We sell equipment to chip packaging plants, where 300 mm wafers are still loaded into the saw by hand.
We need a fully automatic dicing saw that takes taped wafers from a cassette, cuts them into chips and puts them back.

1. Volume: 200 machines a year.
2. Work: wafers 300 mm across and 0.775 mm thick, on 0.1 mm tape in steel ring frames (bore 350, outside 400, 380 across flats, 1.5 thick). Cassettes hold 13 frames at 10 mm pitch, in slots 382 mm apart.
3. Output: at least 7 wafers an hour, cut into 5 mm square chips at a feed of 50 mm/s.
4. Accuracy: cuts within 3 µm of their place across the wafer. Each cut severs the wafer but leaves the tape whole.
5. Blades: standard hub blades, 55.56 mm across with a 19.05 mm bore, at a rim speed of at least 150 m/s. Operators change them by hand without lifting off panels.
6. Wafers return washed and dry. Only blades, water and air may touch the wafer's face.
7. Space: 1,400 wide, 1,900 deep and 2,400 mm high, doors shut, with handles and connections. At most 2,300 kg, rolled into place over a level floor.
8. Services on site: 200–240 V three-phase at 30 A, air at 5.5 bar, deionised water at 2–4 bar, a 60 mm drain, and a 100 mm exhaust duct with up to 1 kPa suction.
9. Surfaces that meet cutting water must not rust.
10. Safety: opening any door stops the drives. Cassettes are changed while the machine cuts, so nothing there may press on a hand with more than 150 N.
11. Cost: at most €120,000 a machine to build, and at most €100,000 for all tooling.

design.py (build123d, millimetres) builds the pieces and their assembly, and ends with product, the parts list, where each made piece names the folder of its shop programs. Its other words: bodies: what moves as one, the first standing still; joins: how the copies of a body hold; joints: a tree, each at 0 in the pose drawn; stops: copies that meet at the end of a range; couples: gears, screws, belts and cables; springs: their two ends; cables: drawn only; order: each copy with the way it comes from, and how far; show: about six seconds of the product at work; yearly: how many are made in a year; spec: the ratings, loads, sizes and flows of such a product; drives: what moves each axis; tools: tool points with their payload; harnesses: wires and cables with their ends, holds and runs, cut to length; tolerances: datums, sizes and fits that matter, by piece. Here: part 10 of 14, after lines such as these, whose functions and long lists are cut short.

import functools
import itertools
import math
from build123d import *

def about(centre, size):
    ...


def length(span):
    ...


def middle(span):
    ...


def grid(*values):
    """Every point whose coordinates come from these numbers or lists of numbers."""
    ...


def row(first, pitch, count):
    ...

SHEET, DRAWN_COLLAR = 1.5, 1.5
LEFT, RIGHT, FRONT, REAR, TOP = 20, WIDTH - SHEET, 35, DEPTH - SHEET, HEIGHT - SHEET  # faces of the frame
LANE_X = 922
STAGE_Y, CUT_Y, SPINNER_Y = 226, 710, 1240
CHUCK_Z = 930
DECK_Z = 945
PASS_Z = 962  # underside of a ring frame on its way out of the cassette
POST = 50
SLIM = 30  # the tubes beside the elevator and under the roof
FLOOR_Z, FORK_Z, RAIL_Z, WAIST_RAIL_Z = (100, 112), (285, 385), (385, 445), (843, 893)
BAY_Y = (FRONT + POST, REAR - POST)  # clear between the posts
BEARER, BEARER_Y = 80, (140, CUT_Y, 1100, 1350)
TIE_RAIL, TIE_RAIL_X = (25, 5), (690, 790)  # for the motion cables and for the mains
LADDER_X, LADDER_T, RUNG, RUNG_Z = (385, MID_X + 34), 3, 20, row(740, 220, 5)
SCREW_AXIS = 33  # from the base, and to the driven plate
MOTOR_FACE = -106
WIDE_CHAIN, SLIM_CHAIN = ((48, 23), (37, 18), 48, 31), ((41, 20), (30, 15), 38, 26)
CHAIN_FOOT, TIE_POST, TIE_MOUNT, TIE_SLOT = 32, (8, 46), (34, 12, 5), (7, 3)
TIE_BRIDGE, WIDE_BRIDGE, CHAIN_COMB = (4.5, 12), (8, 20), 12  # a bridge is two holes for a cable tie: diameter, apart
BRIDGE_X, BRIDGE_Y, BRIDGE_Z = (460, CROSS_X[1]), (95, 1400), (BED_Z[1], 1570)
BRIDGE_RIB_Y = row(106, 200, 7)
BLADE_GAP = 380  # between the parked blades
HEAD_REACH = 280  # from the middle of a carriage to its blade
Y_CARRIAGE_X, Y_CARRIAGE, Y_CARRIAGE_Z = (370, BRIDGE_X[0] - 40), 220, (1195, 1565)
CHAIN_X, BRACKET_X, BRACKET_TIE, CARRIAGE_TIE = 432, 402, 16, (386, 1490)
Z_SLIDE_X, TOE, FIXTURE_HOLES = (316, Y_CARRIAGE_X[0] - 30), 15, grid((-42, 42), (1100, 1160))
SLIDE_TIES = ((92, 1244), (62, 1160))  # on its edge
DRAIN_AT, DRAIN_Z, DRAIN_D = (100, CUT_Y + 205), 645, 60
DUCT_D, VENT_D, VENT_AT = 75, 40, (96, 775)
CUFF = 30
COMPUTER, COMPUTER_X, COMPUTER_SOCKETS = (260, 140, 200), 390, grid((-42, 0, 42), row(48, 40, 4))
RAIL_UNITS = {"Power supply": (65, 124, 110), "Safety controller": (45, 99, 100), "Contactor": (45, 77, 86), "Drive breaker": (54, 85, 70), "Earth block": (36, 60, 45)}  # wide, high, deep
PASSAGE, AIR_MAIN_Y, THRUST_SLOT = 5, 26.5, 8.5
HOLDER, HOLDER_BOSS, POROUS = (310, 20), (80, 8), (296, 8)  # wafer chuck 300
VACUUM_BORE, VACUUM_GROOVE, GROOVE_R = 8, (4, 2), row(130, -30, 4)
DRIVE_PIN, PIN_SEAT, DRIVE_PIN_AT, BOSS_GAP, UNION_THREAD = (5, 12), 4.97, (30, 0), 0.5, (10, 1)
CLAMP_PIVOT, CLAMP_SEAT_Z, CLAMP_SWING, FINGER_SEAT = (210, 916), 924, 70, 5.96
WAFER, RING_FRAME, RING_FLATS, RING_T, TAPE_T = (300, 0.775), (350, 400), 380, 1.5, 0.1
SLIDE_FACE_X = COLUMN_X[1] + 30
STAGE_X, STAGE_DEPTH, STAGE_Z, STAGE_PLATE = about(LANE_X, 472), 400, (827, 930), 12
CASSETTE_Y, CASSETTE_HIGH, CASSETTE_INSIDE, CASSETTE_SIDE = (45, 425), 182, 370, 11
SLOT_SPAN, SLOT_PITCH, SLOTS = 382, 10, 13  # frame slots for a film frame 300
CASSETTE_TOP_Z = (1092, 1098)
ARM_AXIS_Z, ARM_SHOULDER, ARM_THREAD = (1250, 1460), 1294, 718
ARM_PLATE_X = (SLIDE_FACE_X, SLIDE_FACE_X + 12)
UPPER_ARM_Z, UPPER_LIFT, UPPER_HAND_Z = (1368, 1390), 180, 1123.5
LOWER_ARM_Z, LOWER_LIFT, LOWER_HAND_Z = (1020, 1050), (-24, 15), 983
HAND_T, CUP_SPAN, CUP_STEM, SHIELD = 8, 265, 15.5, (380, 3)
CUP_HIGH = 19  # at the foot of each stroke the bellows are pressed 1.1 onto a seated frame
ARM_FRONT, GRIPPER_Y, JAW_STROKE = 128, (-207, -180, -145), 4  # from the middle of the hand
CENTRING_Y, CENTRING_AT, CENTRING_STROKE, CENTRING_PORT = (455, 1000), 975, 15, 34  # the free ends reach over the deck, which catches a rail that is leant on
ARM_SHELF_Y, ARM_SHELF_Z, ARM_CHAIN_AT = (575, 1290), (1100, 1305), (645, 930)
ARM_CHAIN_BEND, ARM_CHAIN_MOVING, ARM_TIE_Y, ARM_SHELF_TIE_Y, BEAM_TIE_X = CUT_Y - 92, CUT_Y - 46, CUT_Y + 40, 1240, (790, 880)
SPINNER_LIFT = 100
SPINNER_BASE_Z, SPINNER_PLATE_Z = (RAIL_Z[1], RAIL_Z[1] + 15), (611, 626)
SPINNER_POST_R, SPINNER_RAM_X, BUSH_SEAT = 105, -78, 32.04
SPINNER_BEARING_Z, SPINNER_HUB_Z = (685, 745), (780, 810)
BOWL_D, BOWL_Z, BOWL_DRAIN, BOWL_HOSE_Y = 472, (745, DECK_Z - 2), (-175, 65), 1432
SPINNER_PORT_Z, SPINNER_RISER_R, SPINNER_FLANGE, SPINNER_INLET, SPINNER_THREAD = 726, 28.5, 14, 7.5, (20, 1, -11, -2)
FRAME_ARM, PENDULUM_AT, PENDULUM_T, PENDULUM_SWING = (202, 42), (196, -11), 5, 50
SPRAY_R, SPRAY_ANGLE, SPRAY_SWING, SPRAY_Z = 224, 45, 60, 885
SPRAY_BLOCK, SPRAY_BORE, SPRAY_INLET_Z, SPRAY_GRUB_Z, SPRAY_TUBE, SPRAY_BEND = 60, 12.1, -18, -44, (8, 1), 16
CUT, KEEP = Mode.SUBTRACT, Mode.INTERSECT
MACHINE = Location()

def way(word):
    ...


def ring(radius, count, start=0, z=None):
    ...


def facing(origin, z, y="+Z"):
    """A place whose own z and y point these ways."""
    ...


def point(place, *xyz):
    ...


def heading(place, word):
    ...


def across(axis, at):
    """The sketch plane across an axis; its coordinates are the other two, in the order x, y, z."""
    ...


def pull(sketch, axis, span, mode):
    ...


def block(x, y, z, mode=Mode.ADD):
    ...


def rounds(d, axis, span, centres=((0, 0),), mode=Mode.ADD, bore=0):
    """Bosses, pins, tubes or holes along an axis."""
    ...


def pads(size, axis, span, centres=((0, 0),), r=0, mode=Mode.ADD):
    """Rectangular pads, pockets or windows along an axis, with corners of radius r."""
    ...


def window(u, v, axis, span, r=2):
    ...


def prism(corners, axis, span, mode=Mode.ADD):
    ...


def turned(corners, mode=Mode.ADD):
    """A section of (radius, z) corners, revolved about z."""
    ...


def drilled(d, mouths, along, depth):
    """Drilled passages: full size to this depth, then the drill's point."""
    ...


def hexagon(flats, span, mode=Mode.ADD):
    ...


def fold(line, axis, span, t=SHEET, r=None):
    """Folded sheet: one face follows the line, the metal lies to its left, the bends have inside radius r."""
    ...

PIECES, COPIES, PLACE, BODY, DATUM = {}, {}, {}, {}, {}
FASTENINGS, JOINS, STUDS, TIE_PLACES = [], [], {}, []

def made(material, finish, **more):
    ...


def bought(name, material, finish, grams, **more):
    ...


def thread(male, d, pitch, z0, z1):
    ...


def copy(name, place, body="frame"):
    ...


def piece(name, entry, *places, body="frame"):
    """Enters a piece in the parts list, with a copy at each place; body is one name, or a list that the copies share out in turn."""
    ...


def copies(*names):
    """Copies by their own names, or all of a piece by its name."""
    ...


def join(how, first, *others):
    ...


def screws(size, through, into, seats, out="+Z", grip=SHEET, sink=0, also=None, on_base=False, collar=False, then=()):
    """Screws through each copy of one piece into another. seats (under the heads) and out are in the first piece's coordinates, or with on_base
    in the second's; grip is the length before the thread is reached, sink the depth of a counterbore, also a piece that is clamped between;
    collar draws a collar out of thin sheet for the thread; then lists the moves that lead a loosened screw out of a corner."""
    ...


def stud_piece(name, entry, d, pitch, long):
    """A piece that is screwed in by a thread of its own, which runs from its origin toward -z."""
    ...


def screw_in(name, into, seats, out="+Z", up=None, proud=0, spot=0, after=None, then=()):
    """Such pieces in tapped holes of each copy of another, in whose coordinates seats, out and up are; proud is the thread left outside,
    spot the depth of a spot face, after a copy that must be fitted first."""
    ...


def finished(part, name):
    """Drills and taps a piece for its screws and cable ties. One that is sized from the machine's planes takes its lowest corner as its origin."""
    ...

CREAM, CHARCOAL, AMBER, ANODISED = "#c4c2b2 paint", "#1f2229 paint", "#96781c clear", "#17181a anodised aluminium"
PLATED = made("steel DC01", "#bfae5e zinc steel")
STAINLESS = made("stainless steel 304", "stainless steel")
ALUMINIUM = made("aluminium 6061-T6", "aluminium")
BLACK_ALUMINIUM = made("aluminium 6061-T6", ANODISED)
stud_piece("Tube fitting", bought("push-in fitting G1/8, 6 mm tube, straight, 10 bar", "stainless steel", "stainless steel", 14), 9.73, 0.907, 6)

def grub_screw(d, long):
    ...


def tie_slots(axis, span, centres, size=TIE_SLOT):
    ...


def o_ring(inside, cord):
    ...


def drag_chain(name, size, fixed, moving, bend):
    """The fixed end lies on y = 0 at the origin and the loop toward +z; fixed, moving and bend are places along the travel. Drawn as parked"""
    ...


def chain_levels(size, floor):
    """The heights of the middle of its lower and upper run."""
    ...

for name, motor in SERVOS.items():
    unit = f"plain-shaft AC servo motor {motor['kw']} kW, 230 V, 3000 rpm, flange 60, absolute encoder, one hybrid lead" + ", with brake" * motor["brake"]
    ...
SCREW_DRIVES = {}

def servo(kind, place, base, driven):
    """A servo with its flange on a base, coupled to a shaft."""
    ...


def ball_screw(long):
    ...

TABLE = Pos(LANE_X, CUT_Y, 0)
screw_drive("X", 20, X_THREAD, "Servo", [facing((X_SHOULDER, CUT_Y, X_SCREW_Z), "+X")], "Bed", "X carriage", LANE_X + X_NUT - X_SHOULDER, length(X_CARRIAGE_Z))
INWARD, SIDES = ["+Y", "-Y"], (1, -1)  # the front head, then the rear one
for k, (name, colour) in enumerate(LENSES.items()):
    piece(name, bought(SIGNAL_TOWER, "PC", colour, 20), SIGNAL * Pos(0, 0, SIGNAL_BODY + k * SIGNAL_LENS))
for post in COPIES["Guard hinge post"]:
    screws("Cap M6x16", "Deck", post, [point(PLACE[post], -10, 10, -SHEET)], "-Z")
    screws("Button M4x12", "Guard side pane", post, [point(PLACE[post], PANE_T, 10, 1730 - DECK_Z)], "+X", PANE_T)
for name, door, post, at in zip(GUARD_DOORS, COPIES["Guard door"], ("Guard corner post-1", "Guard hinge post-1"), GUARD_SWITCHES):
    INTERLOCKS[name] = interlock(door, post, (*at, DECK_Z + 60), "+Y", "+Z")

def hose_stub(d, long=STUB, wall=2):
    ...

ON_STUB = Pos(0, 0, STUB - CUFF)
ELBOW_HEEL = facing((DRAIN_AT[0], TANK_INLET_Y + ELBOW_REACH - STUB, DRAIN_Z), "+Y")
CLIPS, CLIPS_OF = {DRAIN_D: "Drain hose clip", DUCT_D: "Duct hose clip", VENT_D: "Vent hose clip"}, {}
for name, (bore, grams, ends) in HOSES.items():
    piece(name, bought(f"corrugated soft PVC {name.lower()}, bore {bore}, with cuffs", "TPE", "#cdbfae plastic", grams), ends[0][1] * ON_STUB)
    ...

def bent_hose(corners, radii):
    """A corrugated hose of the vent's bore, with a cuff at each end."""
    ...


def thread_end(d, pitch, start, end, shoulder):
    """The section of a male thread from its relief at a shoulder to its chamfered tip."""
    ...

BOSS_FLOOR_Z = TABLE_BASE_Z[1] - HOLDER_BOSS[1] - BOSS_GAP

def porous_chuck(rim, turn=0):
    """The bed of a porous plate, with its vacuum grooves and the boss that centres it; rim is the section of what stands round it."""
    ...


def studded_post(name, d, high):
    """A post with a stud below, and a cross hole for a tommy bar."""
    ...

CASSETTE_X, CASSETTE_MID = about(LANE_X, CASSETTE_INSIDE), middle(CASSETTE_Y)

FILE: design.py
for side, out, s in zip(COPIES["Cassette side"], ("-X", "+X"), (-1, 1)):
    screws("Countersunk M3x20", side, "Cassette bar", [(s * (CASSETTE_INSIDE / 2 + CASSETTE_SIDE), 0, 4)], out, CASSETTE_SIDE, on_base=True)
screws("Countersunk M3x10", "Cassette front", "Cassette top", grid(about(LANE_X, 300), CASSETTE_Y[0], middle(CASSETTE_TOP_Z)), "-Y", 3)
screws("Countersunk M3x10", "Cassette front", "Cassette bar-1", grid(about(LANE_X, 300), CASSETTE_Y[0], STAGE_Z[1] + 19), "-Y", 3)
screws("Countersunk M3x10", "Cassette top", "Cassette rib", grid((-150, 150), 0, -6), "-Z", 6, on_base=True)
screws("Button M4x8", "Cassette handle base", "Cassette top", grid((-130, 130), -24, -4), grip=2)


def make_cassette_side():
    with BuildPart() as side:
        block((0, CASSETTE_SIDE), about(0, length(CASSETTE_Y)), (0, CASSETTE_HIGH))
        pads((SLOT_SPAN - CASSETTE_INSIDE, 6), "Y", about(0, length(CASSETTE_Y)), grid(0, row(PASS_Z + 3 - STAGE_Z[1], SLOT_PITCH, SLOTS)), mode=CUT)
    return finished(side, "Cassette side")


def make_cassette_top():
    with BuildPart() as top:
        block(CASSETTE_X, (CASSETTE_Y[0] + 3, CASSETTE_Y[1]), CASSETTE_TOP_Z)
    return finished(top, "Cassette top")


def make_cassette_bar():
    with BuildPart() as bar:
        block(about(0, CASSETTE_INSIDE), (-15, 15), (0, 8))
    return finished(bar, "Cassette bar")


def make_cassette_front():
    through = (CASSETTE_Y[0], CASSETTE_Y[0] + 3)
    with BuildPart() as plate:
        block(about(LANE_X, CASSETTE_INSIDE - 0.6), through, (STAGE_Z[1] + 14, CASSETTE_TOP_Z[1] + 2))
        window(about(LANE_X, 34), (PASS_Z, CASSETTE_TOP_Z[0] - 2), "Y", through)
    return finished(plate, "Cassette front")


def make_cassette_rib():
    with BuildPart() as rib:
        block(about(0, CASSETTE_INSIDE - 0.6), (-5, 5), (0, 10))
    return finished(rib, "Cassette rib")


def make_cassette_handle_base():
    with BuildPart() as base:
        pads((290, 76), "Z", (-6, -4), [(0, -24)], 4)
        for x in ((-100, -89.2), (89.2, 100)):
            block(x, (-60, 12), (-4, 6))
        block((-100, 100), (4, 12), (-4, 6))
        rounds(4.1, "X", (-97, 97), mode=CUT)
    return finished(base, "Cassette handle base")


def make_cassette_handle():
    with BuildPart() as bow:
        prism([(-89, 0), (-89, -54, 10), (89, -54, 10), (89, 0), (81, 0), (81, -38, 6), (-81, -38, 6), (-81, 0)], "Z", (-4, 4))
        for s in (-1, 1):
            rounds(7.9, "X", (s * 81, s * 89))
            rounds(4, "X", (s * 89, s * 96))
    return bow.part


# ---------------------------------------------------------------- transfer arms

ARMS = ["lower arm", "upper arm"]
LIFT_CYLINDER, LIFT_SLIDE = "guided air cylinder 20 x 180 with rod lock", "electric guided actuator, stroke 40, 200 N, 24 V, with brake"
GRIPPER, SLIDE_TABLE = "air gripper cylinder with one moving jaw, spring return, stroke 4, 30 N", "slide table air cylinder 12 x 15, spring return"
CUPS, HAND_MANIFOLD_AT = grid(about(0, CUP_SPAN), about(0, CUP_SPAN)), (70, 0)
ARM_PAINT = made("aluminium 6061-T6", CREAM)
SHIELD_Z = UPPER_HAND_Z + HAND_T
SLIDE_PLACE = Pos(ARM_PLATE_X[1], CUT_Y, LOWER_ARM_Z[1])
CENTRING = ["right centring rail", "left centring rail"]
CENTRING_PLACES = [Pos(LANE_X, CENTRING_AT, DECK_Z) * Rot(0, 0, a) * Pos(RING_FLATS / 2, 0, 0) for a in (0, 180)]
ARM_ACTUATOR = "guided ball screw slide 100 x 78, screw 20 x 20, stroke 610, with bracket for a 60 flange servo"
ARM_PLACES = [facing((SLIDE_FACE_X - SCREW_AXIS, ARM_SHOULDER, z), "-Y", "+X") for z in ARM_AXIS_Z]
piece("Arm actuator", bought(ARM_ACTUATOR, "aluminium and steel", ANODISED, 9800), *ARM_PLACES)
piece("Arm ball screw", bought(ARM_ACTUATOR, "bearing steel", "bright steel", 1710), *ARM_PLACES, body=[f"{arm} screw" for arm in ARMS])
piece("Arm slider", bought(ARM_ACTUATOR, "bearing steel", "ground steel", 2200), *[p * Pos(0, 0, ARM_SHOULDER - CUT_Y) for p in ARM_PLACES], body=ARMS)
piece("Lower arm plate", ALUMINIUM, MACHINE, body="lower arm")
piece("Upper arm plate", ALUMINIUM, MACHINE, body="upper arm")
piece("Upper arm beam", ARM_PAINT, MACHINE, body="upper arm")
piece("Lift cylinder", bought(LIFT_CYLINDER, "aluminium", CREAM, 1150), TABLE * Pos(0, 0, UPPER_ARM_Z[0]), body="upper arm")
piece("Lift rods", bought(LIFT_CYLINDER, "stainless steel", "stainless steel", 620), TABLE * Pos(0, 0, SHIELD_Z + SHIELD[1]), body="upper lift")
piece("Drip shield", made("acrylic", "clear"), TABLE * Pos(0, 0, SHIELD_Z), body="upper lift")
piece("Lift actuator", bought(LIFT_SLIDE, "aluminium", ANODISED, 720), SLIDE_PLACE, body="lower arm")
piece("Lift actuator rods", bought(LIFT_SLIDE, "stainless steel", "stainless steel", 380), SLIDE_PLACE, body="lower lift")
piece("Lower arm beam", BLACK_ALUMINIUM, MACHINE, body="lower lift")
piece("Hand post", ALUMINIUM, TABLE * Pos(0, 0, LOWER_HAND_Z + HAND_T), body="lower lift")
piece("Gripper beam", BLACK_ALUMINIUM, TABLE, body="lower lift")
piece("Arm front plate", made("aluminium 5052-H32", CREAM), TABLE, body="lower lift")
piece("Gripper", bought(GRIPPER, "aluminium", ANODISED, 260), TABLE * Pos(0, GRIPPER_Y[1], PASS_Z), body="lower lift")
piece("Gripper jaw", bought(GRIPPER, "stainless steel", "stainless steel", 25), TABLE * Pos(0, GRIPPER_Y[1], PASS_Z), body="gripper")
piece("Hand", ALUMINIUM, TABLE * Pos(0, 0, LOWER_HAND_Z), TABLE * Pos(0, 0, UPPER_HAND_Z), body=["lower lift", "upper lift"])
for name, stem in (("Suction cup", 0), ("Long suction cup", CUP_STEM)):
    stud_piece(name, bought(f"conductive nitrile bellows vacuum pad 20, 2.5 folds, stroke 6, on a barbed M5 {'spring plunger' if stem else 'holder'}, {stem + CUP_HIGH:g} high, 11 N", "rubber NBR", "black rubber", round(6 + 0.4 * stem)), 5, 0.8, HAND_T)
stud_piece("Hand manifold", bought("vacuum manifold, one inlet and four barbs for 4 mm tube, stud M5", "aluminium", "aluminium", 8), 5, 0.8, 6)
piece("Arm chain shelf", PLATED, *[Pos(BRIDGE_X[1], ARM_SHELF_Y[0], z) for z in ARM_SHELF_Z])
piece("Arm drag chain", bought("drag chain 15 x 30 inside, R 38, travel 650", "pa6 glass filled", "black plastic", 170), *[facing((*ARM_CHAIN_AT, z), "-Y") for z in ARM_SHELF_Z])
piece("Centring slide", bought(SLIDE_TABLE, "aluminium", "aluminium", 90), *CENTRING_PLACES)
piece("Centring slide table", bought(SLIDE_TABLE, "stainless steel", "stainless steel", 110), *CENTRING_PLACES, body=CENTRING)
piece("Centring bracket", STAINLESS, *CENTRING_PLACES, body=CENTRING)
piece("Centring rail", STAINLESS, *[Pos(LANE_X, middle(CENTRING_Y), PASS_Z) * Rot(0, 0, a) * Pos(RING_FLATS / 2, 0, 0) for a in (0, 180)], body=CENTRING)

ARM_PLATES = ["Lower arm plate", "Upper arm plate"]
CYLINDER_SCREWS = grid((-13, 13), (-14, 14))
HAND_SCREWS = CYLINDER_SCREWS[::3]
screws("Cap M6x20", "Arm actuator", "Bridge", grid((-24, 24), -38, [ARM_SHOULDER - y for y in BRIDGE_RIB_Y[4:6]]), "+Y", 7, 5)
screws("Cap M6x16", ARM_PLATES, "Arm slider", grid((-30, 30), SCREW_AXIS + 6, (-30, 30)), "+Y", 6, 6, on_base=True)
for arm, place, base, screw, slider in zip(ARMS, ARM_PLACES, *[COPIES[name] for name in ("Arm actuator", "Arm ball screw", "Arm slider")]):
    SCREW_DRIVES[arm] = dict(servo("Small servo", place * Pos(0, 0, MOTOR_FACE) * Rot(0, 0, 90), base, screw), place=place, lead=20, on="frame", screw=screw, nut=slider)
screws("Cap M6x20", "Upper arm plate", "Upper arm beam", grid(ARM_PLATE_X[0] + 6, row(CUT_Y - 28, 28, 3), middle(UPPER_ARM_Z)), "-X", 6, 6)
screws("Cap M6x25", "Upper arm beam", "Lift cylinder", [(*p, 15) for p in CYLINDER_SCREWS], grip=15, sink=7, on_base=True)
screws("Cap M6x16", "Hand-2", "Lift rods", [(*p, 5) for p in HAND_SCREWS], "-Z", 6, 5, also="Drip shield")
screws("Cap M6x20", "Lower arm plate", "Lift actuator", grid(-6, (-14, 14), (55, 110)), "-X", 6, 6, on_base=True)
screws("Cap M5x20", "Lower arm beam", "Lift actuator rods", grid((7, 25), (-14, 14), -13), "-Z", 13, 17, on_base=True)
screws("Cap M6x45", "Hand-1", "Lower arm beam", [(*p, 5) for p in HAND_SCREWS], "-Z", 32, 5, also="Hand post")
screws("Cap M6x45", "Lower arm beam", "Gripper beam", grid(LANE_X, CUT_Y + 8, about(middle(LOWER_ARM_Z), 14)), "+Y", 33, 17)
screws("Button M4x8", "Arm front plate", "Gripper beam", grid((-8, 8), -ARM_FRONT - 2, middle(LOWER_ARM_Z)), "-Y", 2)
screws("Button M4x12", "Gripper beam", "Gripper", grid((-8, 8), 20, 35), grip=5, sink=5, on_base=True)
screws("Button M4x8", "Deck", "Centring slide", grid(50, (-14, 14), -SHEET), "-Z", on_base=True)
screws("Cap M3x10", "Centring bracket", "Centring slide table", grid(40, (-14, 14), 25), grip=3)
screws("Button M5x10", "Arm chain shelf", "Bridge", grid(3, [y - ARM_SHELF_Y[0] for y in BRIDGE_RIB_Y[4:6]], 88), "+X", 3)
screws("Button M4x8", "Arm drag chain", "Arm chain shelf", grid((-16, 16), 3, -15), "+Y", 3)
screw_in("Long suction cup", "Hand-1", [(*p, 0) for p in CUPS], "-Z")
screw_in("Suction cup", "Hand-2", [(*p, 0) for p in CUPS], "-Z")
screw_in("Hand manifold", "Hand", [(*HAND_MANIFOLD_AT, HAND_T)])
screw_in("Beam sensor", "Gripper", [(35, 0, 19)], "-Y", "-Z")  # sees the frame in the jaws
join("weld", "Centring bracket", "Centring rail")
for plate, z in zip(ARM_PLATES, ARM_SHELF_Z):
    screw_in("Tie post", plate, [(ARM_PLATE_X[0], ARM_TIE_Y, chain_levels(SLIM_CHAIN, z)[1] - 8.5)], "-X")


def slider_section(play):
    half = [(34 + play, -25 - play), (34 + play, -12 - play), (38 + play, -10 - play), (38 + play, -4 + play), (34 + play, -2 + play), (34 + play, 14)]
    return half + [(-x, y) for x, y in half[::-1]]


def make_arm_actuator():
    foot, end = BRIDGE_X[1] - SLIDE_FACE_X + SCREW_AXIS, ARM_THREAD + 20
    with BuildPart() as base:
        block((-50, 50), (foot, 10), (MOTOR_FACE, end))
        prism(slider_section(0.1), "Z", (0, ARM_THREAD), CUT)
        block((-32, 32), (-SCREW_AXIS, 0), (0, ARM_THREAD), CUT)
        for z in ((-40, 0), (ARM_THREAD, end)):
            block((-35, 35), (0, 22), z)
        block((-31, 31), (0, 31), (MOTOR_FACE, MOTOR_FACE + 12))
        block((-24, 24), (-24, 10), (MOTOR_FACE + 12, -40), CUT)
        rounds(50.04, "Z", (MOTOR_FACE, MOTOR_FACE + 12), mode=CUT)
        rounds(15.06, "Z", (-40, end), mode=CUT)
    return finished(base, "Arm actuator")


def make_arm_ball_screw():
    return ball_screw(ARM_THREAD)


def make_arm_slider():
    with BuildPart() as slider:
        prism(slider_section(0), "Z", (-50, 50))
        block((-45, 45), (14, SCREW_AXIS), (-50, 50))
        rounds(20.4, "Z", (-50, 50), mode=CUT)
    return finished(slider, "Arm slider")


def arm_plate(name, axis_z, foot):
    with BuildPart() as plate:
        block(ARM_PLATE_X, about(CUT_Y, 90), (foot, axis_z + 45))
    return finished(plate, name)


def make_lower_arm_plate():
    return arm_plate("Lower arm plate", ARM_AXIS_Z[0], LOWER_ARM_Z[1] + 35)


def make_upper_arm_plate():
    return arm_plate("Upper arm plate", ARM_AXIS_Z[1], UPPER_ARM_Z[0])


def make_upper_arm_beam():
    with BuildPart() as beam:
        block((ARM_PLATE_X[1], LANE_X + 22), about(CUT_Y, 80), UPPER_ARM_Z)
        rounds(TIE_BRIDGE[0], "Z", UPPER_ARM_Z, grid(BEAM_TIE_X, CUT_Y + 32), CUT)
    return finished(beam, "Upper arm beam")


def make_lift_cylinder():
    with BuildPart() as barrel:
        pads((44, 90), "Z", (-203, 0), r=3)
        rounds(12.1, "Z", (-203, -1), grid(0, (-32, 0, 32)), CUT)
        rounds(10, "X", (22, 36), grid(0, (-14, -190)), bore=4)  # speed controls
    return finished(barrel, "Lift cylinder")


def make_lift_rods():
    with BuildPart() as rods:
        pads((40, 86), "Z", (0, 10), r=3)
        rounds(12, "Z", (10, 232), grid(0, (-32, 0, 32)))
    return finished(rods, "Lift rods")

def make_drip_shield():
    with BuildPart() as shield:
        rounds(SHIELD[0], "Z", (0, SHIELD[1]))
        rounds(30, "Z", (0, SHIELD[1]), [*CUPS, HAND_MANIFOLD_AT], CUT)
    return finished(shield, "Drip shield")


def make_lift_actuator():
    with BuildPart() as case:
        pads((32, 90), "Z", (35, 130), [(16, 0)], 2)
        rounds(16.1, "Z", (35, 128), grid(16, (-32, 0, 32)), CUT)
    return finished(case, "Lift actuator")


def make_lift_actuator_rods():
    with BuildPart() as rods:
        pads((30, 86), "Z", (0, 10), [(16, 0)], 2)
        rounds(16, "Z", (10, 112), grid(16, (-32, 0, 32)))
    return finished(rods, "Lift actuator rods")


def make_lower_arm_beam():
    with BuildPart() as beam:
        block((ARM_PLATE_X[1], LANE_X + 25), about(CUT_Y, 50), LOWER_ARM_Z)
    return finished(beam, "Lower arm beam")


def make_hand_post():
    with BuildPart() as post:
        rounds(50, "Z", (0, LOWER_ARM_Z[0] - LOWER_HAND_Z - HAND_T))
    return finished(post, "Hand post")


def make_gripper_beam():
    (z0, z1), nose, seat = LOWER_ARM_Z, GRIPPER_Y[1] + 4, PASS_Z + 30
    with BuildPart() as beam:
        prism([(-25, z1), (-ARM_FRONT, z1), (-ARM_FRONT, seat + 10, 8), (nose, seat + 10), (nose, seat), (20 - ARM_FRONT, seat), (20 - ARM_FRONT, z0, 8), (-25, z0)], "X", (-15, 15))
    return finished(beam, "Gripper beam")


def make_arm_front_plate():
    through = (-ARM_FRONT - 2, -ARM_FRONT)
    with BuildPart() as plate:
        pads((370, 68), "Y", through, [(0, LOWER_ARM_Z[0] + 34)], 2)
        pads((7, 14), "Y", through, grid((-97, 97), LOWER_ARM_Z[0] + 38), 3.4, CUT)
    return finished(plate, "Arm front plate")


def make_gripper():
    with BuildPart() as case:
        pads((110, GRIPPER_Y[2] - GRIPPER_Y[1]), "Z", (-2, 30), [(0, (GRIPPER_Y[2] - GRIPPER_Y[1]) / 2)], 3)
        block((-15, 15), (GRIPPER_Y[0] - GRIPPER_Y[1], 0), (-2, -0.2))
        block((-15.1, 15.1), (0, 10.1), (0, 20), CUT)
        block((-18.1, 18.1), (4.9, 10.1), (0, 20), CUT)
        rounds(8, "Y", (35, 43), [(-40, 20)], bore=4.2)
    return finished(case, "Gripper")


def make_gripper_jaw():
    with BuildPart() as jaw:
        block((-15, 15), (GRIPPER_Y[0] - GRIPPER_Y[1], 5), (JAW_STROKE, JAW_STROKE + 2))
        block((-18, 18), (5, 10), (JAW_STROKE, 20))
    return jaw.part


def make_hand():
    """A pierced cross bar with a hub, and two slotted arms that end in eyes for the cups."""
    cup = CUP_SPAN / 2
    quarter = [(30, 43, 8), (44, 22, 12), (cup - 22, 22, 12), (cup - 9, 48, 20), (cup - 9, cup - 22, 10), (cup - 12, cup - 12, 10), (cup - 12, cup + 12, 11), (cup + 12, cup + 12, 11), (cup + 12, cup - 12, 10), (cup + 9, cup - 22, 10)]
    half = quarter + [(x, -y, r) for x, y, r in quarter[::-1]]
    with BuildPart() as hand:
        prism((half + [(-x, -y, r) for x, y, r in half])[::-1], "Z", (0, HAND_T))
        pads((38, 22), "Z", (0, HAND_T), grid((-103, 103), 0), 8, CUT)
        pads((7, 76), "Z", (0, HAND_T), grid((-cup, cup), (-70, 70)), 3.4, CUT)
    return finished(hand, "Hand")


def suction_cup(stem):
    barb = [(0.9, -HAND_T - 7), (1.2, -HAND_T - 7), (1.7, -HAND_T - 4), (1.3, -HAND_T - 4), (1.3, -HAND_T)]
    folds = [(r, stem + CUP_HIGH - z) for r, z in zip((5.5, 10) * 3, row(12.5, -2.5, 6))]
    with BuildPart() as cup:
        turned([*barb, (2.5, -HAND_T), (2.5, stem + 3), (5.5, stem + 3), *folds, *[(r - 1.6, z) for r, z in folds[::-1]], (0.9, folds[0][1])])
        hexagon(8, (0, 3))
        for z in row(4, 2.4, int(stem // 2.4)):  # the plunger's spring
            rounds(7.6, "Z", (z, z + 1), bore=4)
        rounds(1.8, "Z", (0, 3), mode=CUT)
    return cup.part


def make_suction_cup():
    return suction_cup(0)


def make_long_suction_cup():
    return suction_cup(CUP_STEM)


def make_hand_manifold():
    with BuildPart() as manifold:
        turned([(0, -6), (2.5, -6), (2.5, 0), (6, 0), (6, 13), (1.5, 13), (1.5, 20), (0, 20)])
        hexagon(13, (0, 4))
        for d, mode in ((3, Mode.ADD), (1.8, CUT)):
            for axis in "XY":
                rounds(d, axis, (-13, 13), [(0, 8.5)], mode)
        rounds(2, "Z", (6, 20), mode=CUT)
    return manifold.part


def make_arm_chain_shelf():
    with BuildPart() as shelf:
        fold([(0, 97), (0, -3), (ARM_PLATE_X[0] - BRIDGE_X[1] - 2, -3)], "Y", (0, length(ARM_SHELF_Y)), 3)
        tie_slots("Z", (-3, 0), grid(row(ARM_CHAIN_AT[0] - BRIDGE_X[1] - 14, 14, 3), ARM_SHELF_TIE_Y - ARM_SHELF_Y[0]), TIE_SLOT[::-1])
    return finished(shelf, "Arm chain shelf")


def make_arm_drag_chain():
    return drag_chain("Arm drag chain", SLIM_CHAIN, ARM_CHAIN_AT[1], ARM_CHAIN_MOVING, ARM_CHAIN_BEND)


def make_centring_slide():
    with BuildPart() as case:
        block((25, 70), (-20, 20), (0, 14.9))
        prism([(-9.1, 8.9), (9.1, 8.9), (6.1, 15), (-6.1, 15)], "X", (25, 70), CUT)
        rounds(8, "Z", (-12, 0), [(CENTRING_PORT, 0)], bore=4.2)
    return finished(case, "Centring slide")


def make_centring_slide_table():
    with BuildPart() as table:
        block((10, 55), (-20, 20), (15, 22))
        prism([(-9, 9), (9, 9), (6, 15), (-6, 15)], "X", (25, 55))
    return finished(table, "Centring slide table")


def make_centring_bracket():
    with BuildPart() as bracket:
        pads((48, 40), "Z", (22, 25), [(24, 0)], 2)
    return finished(bracket, "Centring bracket")


def make_centring_rail():
    with BuildPart() as rail:
        prism([(-5, -5), (8, -5), (8, 5), (0, 5), (0, 0), (-5, 0)], "Y", about(0, length(CENTRING_Y)))
    return finished(rail, "Centring rail")


# ---------------------------------------------------------------- spinner

SPINNER = Pos(LANE_X, SPINNER_Y, 0)
SPRAY = SPINNER * Rot(0, 0, SPRAY_ANGLE) * Pos(SPRAY_R, 0, BOWL_Z[0])
SPINNER_POSTS = ring(SPINNER_POST_R, 3)
SPINNER_RAM, STEPPER = "compact air cylinder with two push-in speed controls, bore 32, stroke 100, rod tapped M8", "stepper motor NEMA 17 with encoder, 40 long, 0.42 N m"
SPINNER_TABLE = SPINNER * Pos(0, 0, CHUCK_Z - SPINNER_LIFT) * Rot(0, 0, -45)
PENDULUMS = [f"pendulum {k}" for k in (1, 2, 3, 4)]
PENDULUM_SEATS = [Rot(0, 0, a) * Pos(PENDULUM_AT[0], FRAME_ARM[1] / 2, PENDULUM_AT[1]) for a in row(45, 90, 4)]
SHAFT_SEAL, SEAL_LAND = (20, 35, 7), 8
SPRAY_SEAL, SPRAY_SEAL_Z = (9.5, 1.5), about(SPRAY_INLET_Z, 16)
piece("Spinner base", ALUMINIUM, SPINNER * Pos(0, 0, SPINNER_BASE_Z[0]))
stud_piece("Spinner post", made("stainless steel 440C", "ground steel"), 10, 1.5, 14)
piece("Spinner cylinder", bought(SPINNER_RAM, "aluminium", "aluminium", 459), SPINNER * Pos(SPINNER_RAM_X, 0, SPINNER_BASE_Z[1]))
piece("Spinner rod", bought(SPINNER_RAM, "stainless steel", "stainless steel", 118), SPINNER * Pos(SPINNER_RAM_X, 0, SPINNER_BASE_Z[1]), body="spinner lift")
piece("Spinner plate", ALUMINIUM, SPINNER * Pos(0, 0, SPINNER_PLATE_Z[0]), body="spinner lift")
piece("Linear bush", bought("linear ball bush 20 x 32 x 42", "bearing steel", "ground steel", 87), *[SPINNER * Pos(*p, middle(SPINNER_PLATE_Z) - 30) for p in SPINNER_POSTS], body="spinner lift")
piece("Spinner housing", STAINLESS, SPINNER * Pos(0, 0, SPINNER_PLATE_Z[1]), body="spinner lift")
piece("Spinner outer ring", {"bought": "BEARING 6004"}, *[SPINNER * Pos(0, 0, z) for z in SPINNER_BEARING_Z], body="spinner lift")
piece("Spinner inner ring", {"bought": "BEARING 6004"}, *[SPINNER * Pos(0, 0, z) for z in SPINNER_BEARING_Z], body="spinner")
piece("Spinner seal", bought("rotary shaft seal 20 x 35 x 7, type A, nbr", "rubber NBR", "black rubber", 9), *[SPINNER * Pos(0, 0, SPINNER_PORT_Z) * Rot(a, 0, 0) * Pos(0, 0, SEAL_LAND / 2) for a in (180, 0)], body="spinner lift")
piece("Spinner shaft", STAINLESS | {"threads": [thread(True, *SPINNER_THREAD)]}, SPINNER * Pos(0, 0, SPINNER_BEARING_Z[0]), body="spinner")
piece("Spinner lock nut", bought("precision lock nut M20 x 1", "steel", "blackened steel", 30, threads=[thread(False, 20, 1, -10, 0)]), SPINNER * Pos(0, 0, SPINNER_BEARING_Z[0]), body="spinner")
piece("Spinner hub", ALUMINIUM, SPINNER * Pos(0, 0, SPINNER_HUB_Z[0]) * Rot(0, 0, -45), body="spinner")
piece("Spinner table", ALUMINIUM, SPINNER_TABLE, body="spinner")
piece("Pendulum clamp", STAINLESS, *[SPINNER_TABLE * p for p in PENDULUM_SEATS], body=PENDULUMS)
piece("Bowl floor", STAINLESS, SPINNER * Pos(0, 0, BOWL_Z[0]))
piece("Bowl wall", STAINLESS, SPINNER * Pos(0, 0, BOWL_Z[0] + 3))
piece("Bowl neck", STAINLESS, SPINNER * Pos(0, 0, BOWL_Z[0] + 3))
piece("Spray block", made("acetal (POM)", "white plastic"), SPRAY)
piece("Spray motor case", bought(STEPPER, "aluminium and steel", "black paint", 271), SPRAY * Pos(0, 0, -SPRAY_BLOCK))
piece("Spray motor shaft", bought(STEPPER, "steel", "steel", 9), SPRAY * Pos(0, 0, -SPRAY_BLOCK), body="spray arm")
piece("Spray post", STAINLESS, SPRAY, body="spray arm")
piece("Spray seal", {"bought": "ORING 9.5x1.5", "material": "rubber FKM"}, *[SPRAY * Pos(0, 0, z) for z in SPRAY_SEAL_Z], body="spray arm")
piece("Spray set screw", {"bought": "ISO4026 M4x4"}, SPRAY * facing((6, 0, SPRAY_GRUB_Z), "+X"), body="spray arm")
piece("Spray pipe", STAINLESS, SPRAY * Pos(0, 0, SPRAY_Z - BOWL_Z[0]), body="spray arm")
BOWL_STUB = copy("Vent stub", SPINNER * facing((*BOWL_DRAIN, BOWL_Z[0]), "-Z", "+Y"))

piece("Bowl hose", bought(f"corrugated soft PVC bowl hose, bore {VENT_D}, with cuffs", "TPE", "#cdbfae plastic", 400), PLACE[BOWL_STUB] * ON_STUB)
CLIPS_OF["Bowl hose"] = [copy(CLIPS[VENT_D], place * ON_STUB * Pos(0, 0, CUFF / 2)) for place in (PLACE[BOWL_STUB], ELBOW_HEEL)]
SPINNER_DRIVE = servo("Servo", SPINNER * Pos(0, 0, SPINNER_PLATE_Z[0]), "Spinner plate-1", "Spinner shaft-1")

join("weld", "Bowl floor", "Bowl wall", "Bowl neck", BOWL_STUB)  # TIG, leak tested
join("weld", "Spray pipe", "Spray post")
join("clamp", "Bowl hose", CLIPS_OF["Bowl hose"])
join("press", "Bowl hose", BOWL_STUB, "Tank elbow")
join("rests", "Spinner table", "Spinner hub")  # and is drawn down by the vacuum under its boss
join("glue", copy("Porous plate", SPINNER_TABLE, "spinner"), "Spinner table")
SPINNER_PIN = copy("Dowel pin", SPINNER_TABLE * Pos(*DRIVE_PIN_AT, BOSS_FLOOR_Z - CHUCK_Z - DRIVE_PIN[1] / 2), "spinner")
join("press", SPINNER_PIN, "Spinner hub")
join("press", "Spinner seal", "Spinner housing")
join("glue", "Linear bush", "Spinner plate")  # retaining compound
join("press", "Spinner outer ring", "Spinner housing")
join("press", "Spinner inner ring", "Spinner shaft")
for bearer, y in zip(COPIES["Bearer"][2:], BEARER_Y[2:]):
    screws("Cap M5x20", "Spinner base", bearer, grid((-130, 130), y - SPINNER_Y, 15), grip=15)
screw_in("Spinner post", "Spinner base", [(*p, length(SPINNER_BASE_Z)) for p in SPINNER_POSTS])
screw_in("Passage plug", "Spinner housing", [(0, -SPINNER_RISER_R, 0)], "-Z")
SPINNER_FITTING, = screw_in("Small tube fitting", "Spinner housing", [(0, -49, SPINNER_INLET)], "-Y", spot=1)  # vacuum
SPRAY_FITTING, = screw_in("Tube fitting", "Spray block", [(0, 21, SPRAY_INLET_Z)], "+Y")  # washing water, then drying air
for seat, clamp in zip(PENDULUM_SEATS, COPIES["Pendulum clamp"]):
    screw_in("Pendulum screw", "Spinner table", [point(seat, 0, 0, 0)], heading(seat, "+Y"), after=clamp)
screws("Cap M6x16", "Spinner base", "Spinner cylinder", [(v, v, -8) for v in about(0, 32.5)], "-Z", 8, 7, on_base=True)
screws("Cap M8x25", "Spinner plate", "Spinner rod", [(SPINNER_RAM_X, 0, 15)], grip=15)
screws("Cap M6x20", "Spinner housing", "Spinner plate", ring(43, 3, 90, SPINNER_FLANGE - 4), grip=SPINNER_FLANGE - 4, sink=4)
screws("Cap M5x20", "Spinner hub", "Spinner shaft", ring(18, 4, 45, 12), grip=12, sink=10)
screws("Cap M6x16", "Bowl floor", "Spinner post", [(0, 0, BOWL_Z[0] + 3 - SPINNER_BASE_Z[1])], grip=3, on_base=True)
screws("Button M4x12", "Bowl floor", "Spray block", ring(16, 4, 0, 3)[1:], grip=3, on_base=True)
screws("Cap M3x30", "Spray block", "Spray motor case", [(v, v, 26 - SPRAY_BLOCK) for v in about(0, 31)], grip=26, sink=SPRAY_BLOCK - 26)


def make_spinner_base():
    with BuildPart() as base:
        pads((300, 300), "Z", (0, length(SPINNER_BASE_Z)), [(0, middle(BEARER_Y[2:]) - SPINNER_Y)], 10)
    return finished(base, "Spinner base")


def make_spinner_post():
    return studded_post("Spinner post", 19.98, BOWL_Z[0] - SPINNER_BASE_Z[1])


def make_spinner_cylinder():
    with BuildPart() as barrel:
        pads((47, 47), "Z", (0, 144), r=5)
        rounds(12.1, "Z", (20, 144), mode=CUT)
        rounds(10, "X", (-38, -23.5), grid(0, (12, 132)), bore=4.2)  # speed controls
    return finished(barrel, "Spinner cylinder")


def make_spinner_rod():
    with BuildPart() as rod:
        rounds(12, "Z", (20, 151))
    return finished(rod, "Spinner rod")


def make_spinner_plate():
    through = (0, length(SPINNER_PLATE_Z))
    with BuildPart() as plate:
        rounds(2 * SPINNER_POST_R + 50, "Z", through, bore=50.04)
        rounds(BUSH_SEAT, "Z", through, SPINNER_POSTS, CUT)
    return finished(plate, "Spinner plate")


def make_linear_bush():
    with BuildPart() as bush:
        rounds(32, "Z", (0, 42), bore=20)
    return bush.part


def make_spinner_housing():
    low, high, port = [z - SPINNER_PLATE_Z[1] for z in (*SPINNER_BEARING_Z, SPINNER_PORT_Z)]
    seat, seal, land = 41.98 / 2, SHAFT_SEAL[1] / 2, about(port, SEAL_LAND)  # 42 N7
    with BuildPart() as housing:
        turned([(23, 0), (50, 0), (50, SPINNER_FLANGE), (35, SPINNER_FLANGE, 2), (35, high + 14), (seat + 1, high + 14), (seat, high + 12), (seat, high), (seal, high),
                (seal, land[1]), (15, land[1]), (15, land[0]), (seal, land[0]), (seal, low + 12), (seat, low + 12), (seat, low - 2), (23, low - 4)])
        rounds(2 * SPINNER_RISER_R - 2, "Z", about(port, 4.15), mode=CUT)  # meets the riser
        drilled(PASSAGE, [(0, -SPINNER_RISER_R, 0)], "+Z", port + 2)
        drilled(3, [(0, -50, SPINNER_INLET)], "+Y", 50 - SPINNER_RISER_R)
        rounds(14, "X", (0, 40), [(13.5, 39)], CUT)  # for the coupling's key
    return finished(housing, "Spinner housing")


def make_spinner_seal():
    shaft, outside, wide = SHAFT_SEAL
    with BuildPart() as seal:
        turned([(shaft / 2 + 1, 0), (outside / 2, 0), (outside / 2, wide), (outside / 2 - 1.5, wide), (outside / 2 - 1.5, 1.5), (shaft / 2 + 2.5, 1.5), (shaft / 2 + 2.5, wide - 1), (shaft / 2 + 0.8, wide - 1), (shaft / 2, wide - 2), (shaft / 2, wide - 2.5)])
    return seal.part


def make_spinner_outer_ring():
    with BuildPart() as race:
        rounds(42, "Z", (0, 12), bore=27.4)
    return race.part


def make_spinner_inner_ring():
    with BuildPart() as race:
        rounds(27, "Z", (0, 12), bore=20)
    return race.part


def make_spinner_shaft():
    shoulder, top, port = length(SPINNER_BEARING_Z) + 12, SPINNER_HUB_Z[0] - SPINNER_BEARING_Z[0], SPINNER_PORT_Z - SPINNER_BEARING_Z[0]
    d, pitch, tip, start = SPINNER_THREAD
    seat = 20.01 / 2  # 20 k5
    screw = [(r, -z) for r, z in thread_end(d, pitch, -start, -tip, 0)[::-1]]
    with BuildPart() as shaft:
        turned([(0, -28), (5.5, -28), (6, -27.5), (6, tip), *screw, (seat, 0), (seat, shoulder), (13, shoulder), (13, top - 12, 2), (25, top - 12), (25, top), (9.98, top), (9.98, top + 3.5), (9.5, top + 4), (0, top + 4)])
        drilled(VACUUM_BORE, [(0, 0, top + 4)], "-Z", top + 4 - port + 2)
        rounds(4, "X", about(0, d + 2), [(0, port)], CUT)
    return finished(shaft, "Spinner shaft")


def make_spinner_lock_nut():
    with BuildPart() as nut:
        turned([(10, -10), (16, -10), (16, -2), (13, 0), (10, 0)])
        pads((4, 4), "Z", (-10, 0), ring(16, 4), mode=CUT)
    return nut.part


def make_spinner_hub():
    top, boss = length(SPINNER_HUB_Z), HOLDER_BOSS[0] / 2
    floor = top - HOLDER_BOSS[1] - BOSS_GAP
    with BuildPart() as hub:
        turned([(10, 0), (45, 0), (45, -18), (50, -18), (50, top - 10, 3), (68, top - 10), (68, top - 1), (67, top), (boss, top), (boss, floor), (10, floor)])
        drilled(DRIVE_PIN[0], [(*DRIVE_PIN_AT, floor)], "-Z", DRIVE_PIN[1] / 2 + 2)
    return finished(hub, "Spinner hub")


def make_spinner_table():
    reach, wide = FRAME_ARM
    with BuildPart() as table:
        with BuildSketch(Plane.XY.offset(-HOLDER[1])):
            Circle(HOLDER[0] / 2)
            for angle in (-45, 45):
                RectangleRounded(2 * reach, wide, 1, rotation=angle)
            fillet([v for v in vertices() if abs(math.hypot(v.X, v.Y) - HOLDER[0] / 2) < 1], 11)
            Circle(POROUS[0] / 2, mode=CUT)
        extrude(amount=HOLDER[1] + CLAMP_SEAT_Z - CHUCK_Z)
        porous_chuck([(HOLDER[0] / 2, 0, 1), (POROUS[0] / 2, 0), (POROUS[0] / 2, -POROUS[1])])
    return finished(table, "Spinner table")


def make_pendulum_clamp():
    """At speed its weight flies out and lays the finger on the frame."""
    grip, span = CLAMP_SEAT_Z - CHUCK_Z + TAPE_T + RING_T - PENDULUM_AT[1], (0.5, 0.5 + PENDULUM_T)
    with BuildPart() as clamp:
        with BuildSketch(across("Y", span[0])) as profile:
            SlotCenterPoint((-0.5, -6), (0, 0), 12)
            Polygon((-4, 0), (3, 0), (3, grip + 3), (-10, grip + 3), (-10, grip), (-4, grip), align=None, rotation=-PENDULUM_SWING)
            Circle(2.55, mode=CUT)
        pull(profile, "Y", span, Mode.ADD)
    return clamp.part


def make_bowl_floor():
    with BuildPart() as floor:
        rounds(BOWL_D + 2, "Z", (0, 3), bore=76)
        rounds(VENT_D - 4, "Z", (0, 3), [BOWL_DRAIN], CUT)
        rounds(12.6, "Z", (0, 3), ring(SPRAY_R, 1, SPRAY_ANGLE), CUT)
    return finished(floor, "Bowl floor")


def make_bowl_wall():
    return hose_stub(BOWL_D, length(BOWL_Z) - 3, SHEET)


def make_bowl_neck():
    return hose_stub(80, 28)


def make_bowl_hose():
    """The washing water falls round the back of the bed into the tank's elbow."""
    (x, y, z), inlet = PLACE["Bowl hose-1"].position, (ELBOW_HEEL * ON_STUB).position
    corners = [(x, y, z), (x, y, DRAIN_Z), (x, BOWL_HOSE_Y, DRAIN_Z), (inlet.X, BOWL_HOSE_Y, DRAIN_Z), inlet]
    return bent_hose([(PLACE["Bowl hose-1"].inverse() * Pos(*p)).position for p in corners], 60)


def spray_bore():
    """Ramps of 18 degrees lead the seals in, and through the gallery that keeps the lower one off the inlet's edge."""
    bore, mouth, ramp, (low, high) = SPRAY_BORE / 2, SPRAY_BORE / 2 + 0.7, 2.2, about(SPRAY_INLET_Z, PASSAGE + 1)
    return [(mouth, 0), (bore, -ramp), (bore, high + ramp), (mouth, high), (mouth, low), (bore, low - ramp)]


def make_spray_block():
    with BuildPart() as bearing:
        pads((42, 42), "Z", (-SPRAY_BLOCK, 0))
        turned([(0, -SPRAY_BLOCK), (SPRAY_BORE / 2, -SPRAY_BLOCK), *spray_bore()[::-1], (0, 0)], CUT)
        rounds(22.1, "Z", (-SPRAY_BLOCK, SPRAY_GRUB_Z + 6), mode=CUT)
        drilled(PASSAGE, [(0, 21, SPRAY_INLET_Z)], "-Y", 17)
        drilled(PASSAGE, [(21, 0, SPRAY_GRUB_Z)], "-X", 12)  # for the set screw
    return finished(bearing, "Spray block")


def make_spray_motor_case():
    with BuildPart() as case:
        block(about(0, 42.3), about(0, 42.3), (-40, 0))
        chamfer(case.edges().filter_by(Axis.Z), 4)
        rounds(22, "Z", (0, 2))
        rounds(5.1, "Z", (-34, 2), mode=CUT)
    return finished(case, "Spray motor case")


def flatted_pin(d, span, mode=Mode.ADD):
    with BuildSketch(across("Z", span[0])) as section:
        Circle(d / 2)
        with Locations((d - 0.5, 0)):
            Rectangle(d, d, mode=CUT)
    pull(section, "Z", span, mode)


def make_spray_motor_shaft():
    with BuildPart() as shaft:
        rounds(5, "Z", (-32, 6))
        flatted_pin(5, (6, 24))
    return shaft.part


def make_spray_post():
    foot, top = 7 - SPRAY_BLOCK, SPRAY_Z - BOWL_Z[0] - 36
    with BuildPart() as post:
        turned([(0, foot), (5.5, foot), (6, foot + 1), (6, top), (0, top)])
        for z in SPRAY_SEAL_Z:
            rounds(13, "Z", about(z, 2), mode=CUT, bore=SPRAY_SEAL[0] + 0.1)
        rounds(13, "Z", about(SPRAY_INLET_Z, 5), mode=CUT, bore=9)
        rounds(3, "Y", (-6, 6), [(0, SPRAY_INLET_Z)], CUT)
        drilled(PASSAGE, [(0, 0, top)], "-Z", top - SPRAY_INLET_Z + 2)
        drilled(5, [(0, 0, foot)], "+Z", 19)
        rounds(4, "X", (0, 6), [(0, SPRAY_GRUB_Z)], CUT)
    return post.part


def make_spray_seal():
    return o_ring(*SPRAY_SEAL)


def make_spray_set_screw():
    return grub_screw(4, 4)


def spray_path():
    swing = math.radians(SPRAY_SWING)
    knee, tip = [(SPRAY_R * (k * math.cos(a) - 1), k * SPRAY_R * math.sin(a)) for k, a in ((1.015, swing / 2), (1, swing))]
    return [(0, 0, -36), (0, 0, 0), (*knee, 0), (*tip, 0), (*tip, -32)]


def make_spray_pipe():
    d, wall = SPRAY_TUBE
    with BuildPart() as pipe:
        with BuildLine() as path:
            FilletPolyline(*spray_path(), radius=SPRAY_BEND)
        with BuildSketch(Plane(spray_path()[0])):
            Circle(d / 2)
            Circle(d / 2 - wall, mode=CUT)
        sweep(path=path.wire())
    return pipe.part


# ---------------------------------------------------------------- wiring and hoses

WIRE_D = {"6 mm2": 4.8, "2.5 mm2": 3.7, "1.5 mm2": 3, "0.75 mm2": 2.3, "AWG24": 1.4}
TUBE_BORE = {4: 2.5, 6: 4, 8: 5, 12: 8}
PHASES = ("brown", "black", "grey")


def motor_cores(amps):
    return [*[(phase, colour, amps) for phase, colour in zip("UVW", PHASES)], ("PE", "green-yellow", 0)]


def fine_cores(*nets):
    return [(net, colour, 0.1) for net, colour in zip(nets, ("white", "green", "yellow", "pink", "violet", "orange"))]


# Cables: kind, diameter, and each core's net, colour and amps
SERVO_LEAD = ("6x0.34 screened chain cable", 6.5, motor_cores(2.6) + fine_cores("DATA+", "DATA-"))
BRAKE_SERVO_LEAD = ("8x0.34 screened chain cable", 7, motor_cores(2.6) + fine_cores("DATA+", "DATA-", "BRAKE+", "BRAKE-"))
SPINDLE_LEAD = ("4x0.75 screened chain cable", 6.5, motor_cores(4))
STEPPER_LEAD = ("8x0.25 chain cable", 6, [(net, colour, 1.2) for net, colour in zip(("A+", "A-", "B+", "B-"), ("red", "blue", "black", "brown"))] + fine_cores("+5V", "0V", "COUNT A", "COUNT B"))
SCALE_LEAD = ("6x0.14 screened chain cable", 4.5, fine_cores("+5V", "0V", "DATA+", "DATA-", "CLOCK+", "CLOCK-"))
SENSOR_LEAD = ("3x0.14 chain cable", 3, [("+24V", "brown", 0.03), ("SIGNAL", "black", 0.01), ("GND", "blue", 0.03)])
PAIR = ("2x0.14 chain cable", 3, [("+24V", "brown", 0.01), ("SIGNAL", "black", 0.01)])
LAMP_LEAD = ("4x0.14 cable", 3.5, [("RED", "red", 0.03), ("AMBER", "orange", 0.03), ("GREEN", "green", 0.03), ("GND", "blue", 0.09)])
SAFETY_LEAD = ("4x0.25 cable", 4.5, fine_cores("TEST 1", "INPUT 1", "TEST 2", "INPUT 2"))
IO_BUS = ("4x0.34 screened twisted pair cable", 5.5, [("+24V", "red", 1.2), ("GND", "blue", 1.2), ("A", "white", 0.02), ("B", "green", 0.02)])
PATCH_LEAD, USB_LEAD = ("Cat6 chain cable", 5, []), ("USB cable", 4, [])
COMMON_NETS = ("PE", "GND", "+24V", "A", "B")
DRILLED_FOR_TIES = copies("Front left post", "Rear left post", "Front mid post", "Rear mid post", "Front end rail", "Rear end rail", "Bearer", "Left top rail", "Mid top rail", "Top end rail",
                          "Rear waist rail", "Right waist rail", "Cable ladder")


class Harness:
    """The ends, holds and conductors of one harness. Its runs come from CUT_LIST."""

    def __init__(self, name, after, cover="ties", bridge=TIE_BRIDGE):
        self.name, self.after, self.cover, self.bridge = name, after, cover, bridge
        self.ends, self.holds, self.faces, self.wires, self.cables, self.strands, self.chains = {}, {}, {}, [], [], [], []

    def end(self, name, on, by, at, out, row=None, **more):
        """A terminal, socket or port; at, out and row are in the coordinates of its copy. Crimp and screw housings go on after threading."""
        more |= {"fitted_in_place": True} if by.startswith(("Mini-Fit", "Micro-Fit", "pluggable")) else {}
        self.ends[name] = {"on": on, "by": by, "at": point(PLACE[on], *at), "out": heading(PLACE[on], out), **({"row": heading(PLACE[on], row)} if row else {}), **more}
        return name

    def port(self, name, on, at, out="+Z", **more):
        return self.end(name, on, "fitting", at, out, **more)

    def socket(self, board, number):
        name = f"board {board} J{number}"
        self.ends[name] = {"board": f"IO board-{board}", "ref": f"J{number}", "keyed": "label"}
        return name

    def hold(self, name, at, along, **how):
        """With nothing more said, a loose breakout."""
        self.holds[name] = {**how, "at": list(at), "along": list(way(along))}

    def tie(self, name, on, normal, along, *spots):
        """Ties that hold the bundle on a face of a copy, at these spots of the face. The frame gets a pair of holes for each."""
        for k, spot in enumerate(spots, 1):
            label = f"{name} {k}" if len(spots) > 1 else name
            self.hold(label, spot, along, tie=on)
            self.faces[label] = way(normal)
            if on in DRILLED_FOR_TIES:
                TIE_PLACES.extend((on, facing(spot, normal, along) * Pos(x, 0), self.bridge[0]) for x in about(0, self.bridge[1]))

    def chain(self, name, chain, size, lane, post):
        """The ties at the fixed and the moving end of a drag chain."""
        foot, along = Vector(point(PLACE[chain], lane, size[0][1] / 2, 6 - CHAIN_FOOT)), way(heading(PLACE[chain], "+Z"))
        self.hold(f"{name} foot", foot, along, tie=chain)
        self.hold(f"{name} post", foot + along * (PLACE[post].position - foot).dot(along) + (0, 0, 2 * size[2]), along, tie=post)
        self.chains.append(f"{name} foot")

    def wire(self, net, a, pin_a, b, pin_b, size, colour, amps=0):
        self.wires.append([net, f"{a}.{pin_a}", f"{b}.{pin_b}", f"{size} {colour}", amps])
        self.strands.append((a, b, WIRE_D[size]))

    def phases(self, letter, a, b, size, amps):
        for pin, colour in enumerate(PHASES, 1):
            self.wire(f"{letter}{pin}", a, pin, b, pin, size, colour, amps)

    def cable(self, sort, a, b, nets=None):
        """Its cores take the next free pins at both ends."""
        kind, d, cores = sort
        taken = [sum(len(c.get("cores", ())) for c in self.cables if end in (c["from"], c["to"])) for end in (a, b)]
        nets = nets or [net if net in COMMON_NETS else f"{b} {net}" for net, _, _ in cores]
        pins = [[net, str(taken[0] + k), str(taken[1] + k), colour, amps] for k, (net, (_, colour, amps)) in enumerate(zip(nets, cores), 1)]
        self.cables.append({"kind": kind, "d": d, "from": a, "to": b, **({"cores": pins} if pins else {})})
        self.strands.append((a, b, d))

    def tube(self, d, a, b):
        self.cable((f"PU hose {d}x{TUBE_BORE[d]}", d, []), a, b)

    def through(self):
        """The diameters of what passes each end, each hold and each run."""
        near, found = {}, {}
        for a, *_, b in CUT_LIST[self.name]:
            near.setdefault(a, []).append(b)
            near.setdefault(b, []).append(a)
        for a, b, d in self.strands:
            ways = [[a]]
            while (path := ways.pop())[-1] != b:
                ways += [path + [step] for step in near[path[-1]] if step not in path]
            for stage in path + [frozenset(pair) for pair in zip(path, path[1:])]:
                found.setdefault(stage, []).append(d)
        return found

    def entry(self):
        passing, runs = self.through(), []
        holds = {name: hold | {"at": [round(v, 1) for v in Vector(hold["at"]) + self.faces.get(name, Vector()) * (bundle(passing[name]) / 2 + 0.5)]} for name, hold in self.holds.items()}
        for a, cut, *spots, b in CUT_LIST[self.name]:
            run = {"via": [a, cut, *map(list, spots), b]}
            if a in self.chains:
                run["chain"] = True
            elif a == "duct 1":
                run["in"] = "Wiring duct-1"
            elif len(passing[frozenset((a, b))]) > 1:
                run["cover"] = self.cover
            runs.append(run)
        return {"name": self.name, "after": self.after, "ends": self.ends, "holds": holds, "runs": runs, "wires": self.wires, "cables": self.cables}


def bundle(diameters):
    return math.hypot(*diameters) * (1.2 if len(diameters) > 1 else 1)


def terminals(harness, name, unit, side, by="ferrule", back=26, **more):
    """A row of terminals above (+1) or below (-1) a unit on the mounting rail."""
    wide, high, deep = RAIL_UNITS[unit]
    return harness.end(name, f"{unit}-1", by, (0, side * high / 2, deep - back), (0, side, 0), "+X", **({"pitch": round(wide / 3)} if by == "ferrule" else {}) | more)


def rear_socket(harness, name, unit, by, at):
    return harness.end(name, unit, by, (*at, 0), "-Z", "+X", keyed="label")


def computer_socket(harness, name, by):
    return harness.end(name, "Computer-1", by, (COMPUTER[0] / 2, *COMPUTER_SOCKETS[COMPUTER_PORTS.index(name)]), "+X", "+Y", keyed="label")


def ladder_ties(harness, x, along, rungs):
    harness.tie("rung", "Cable ladder-1", "-Y", along, *grid(x, BAY_Y[1] - LADDER_T, rungs))


COMPUTER_PORTS = ("monitor port", "reader port", "io port", "front sensors", "computer supply", "camera port", "table sensors", "stepper port", "scale port 1", "scale port 2", "head sensors", "drive bus")
DRIVE_UNITS = copies("Servo drive", "Spindle inverter")
POST_FACE, POST_Y, UNDER_ROOF, UNDER_RAIL = LEFT + POST, FRONT + POST / 2, TOP - SLIM, FORK_Z[0] - TIE_RAIL[1]
HEAD_WAYS = [(f"head {k}", side, CUT_Y - side * (BLADE_GAP / 2 + HEAD_REACH)) for k, side in enumerate(SIDES, 1)]  # name, way inward, middle of the carriage
WIRED = "@monitor door complete"


def head_ties(harness, lane):
    """Each head's bundle: through the chain, down the carriage's inner edge and in a loop to the Z slide. Cables take lane -1, hoses +1."""
    for k, (head, side, y) in enumerate(HEAD_WAYS):
        bracket_post, carriage_post = COPIES["Tie post"][2 * k:2 * k + 2]
        harness.chain(head, COPIES["Y drag chain"][k], WIDE_CHAIN, 9 * lane * side, bracket_post)
        harness.tie(f"{head} carriage", carriage_post, "-X", "-Z", (CARRIAGE_TIE[0] - TIE_POST[0] / 2, y + side * (Y_CARRIAGE / 2 + 26 + 11 * lane), CARRIAGE_TIE[1]))
        harness.tie(f"{head} slide", COPIES["Z slide"][k], (0, side, 0), "-Z", *[(Z_SLIDE_X[0] + 14 + 7 * lane, y + side * half, z) for half, z in SLIDE_TIES])
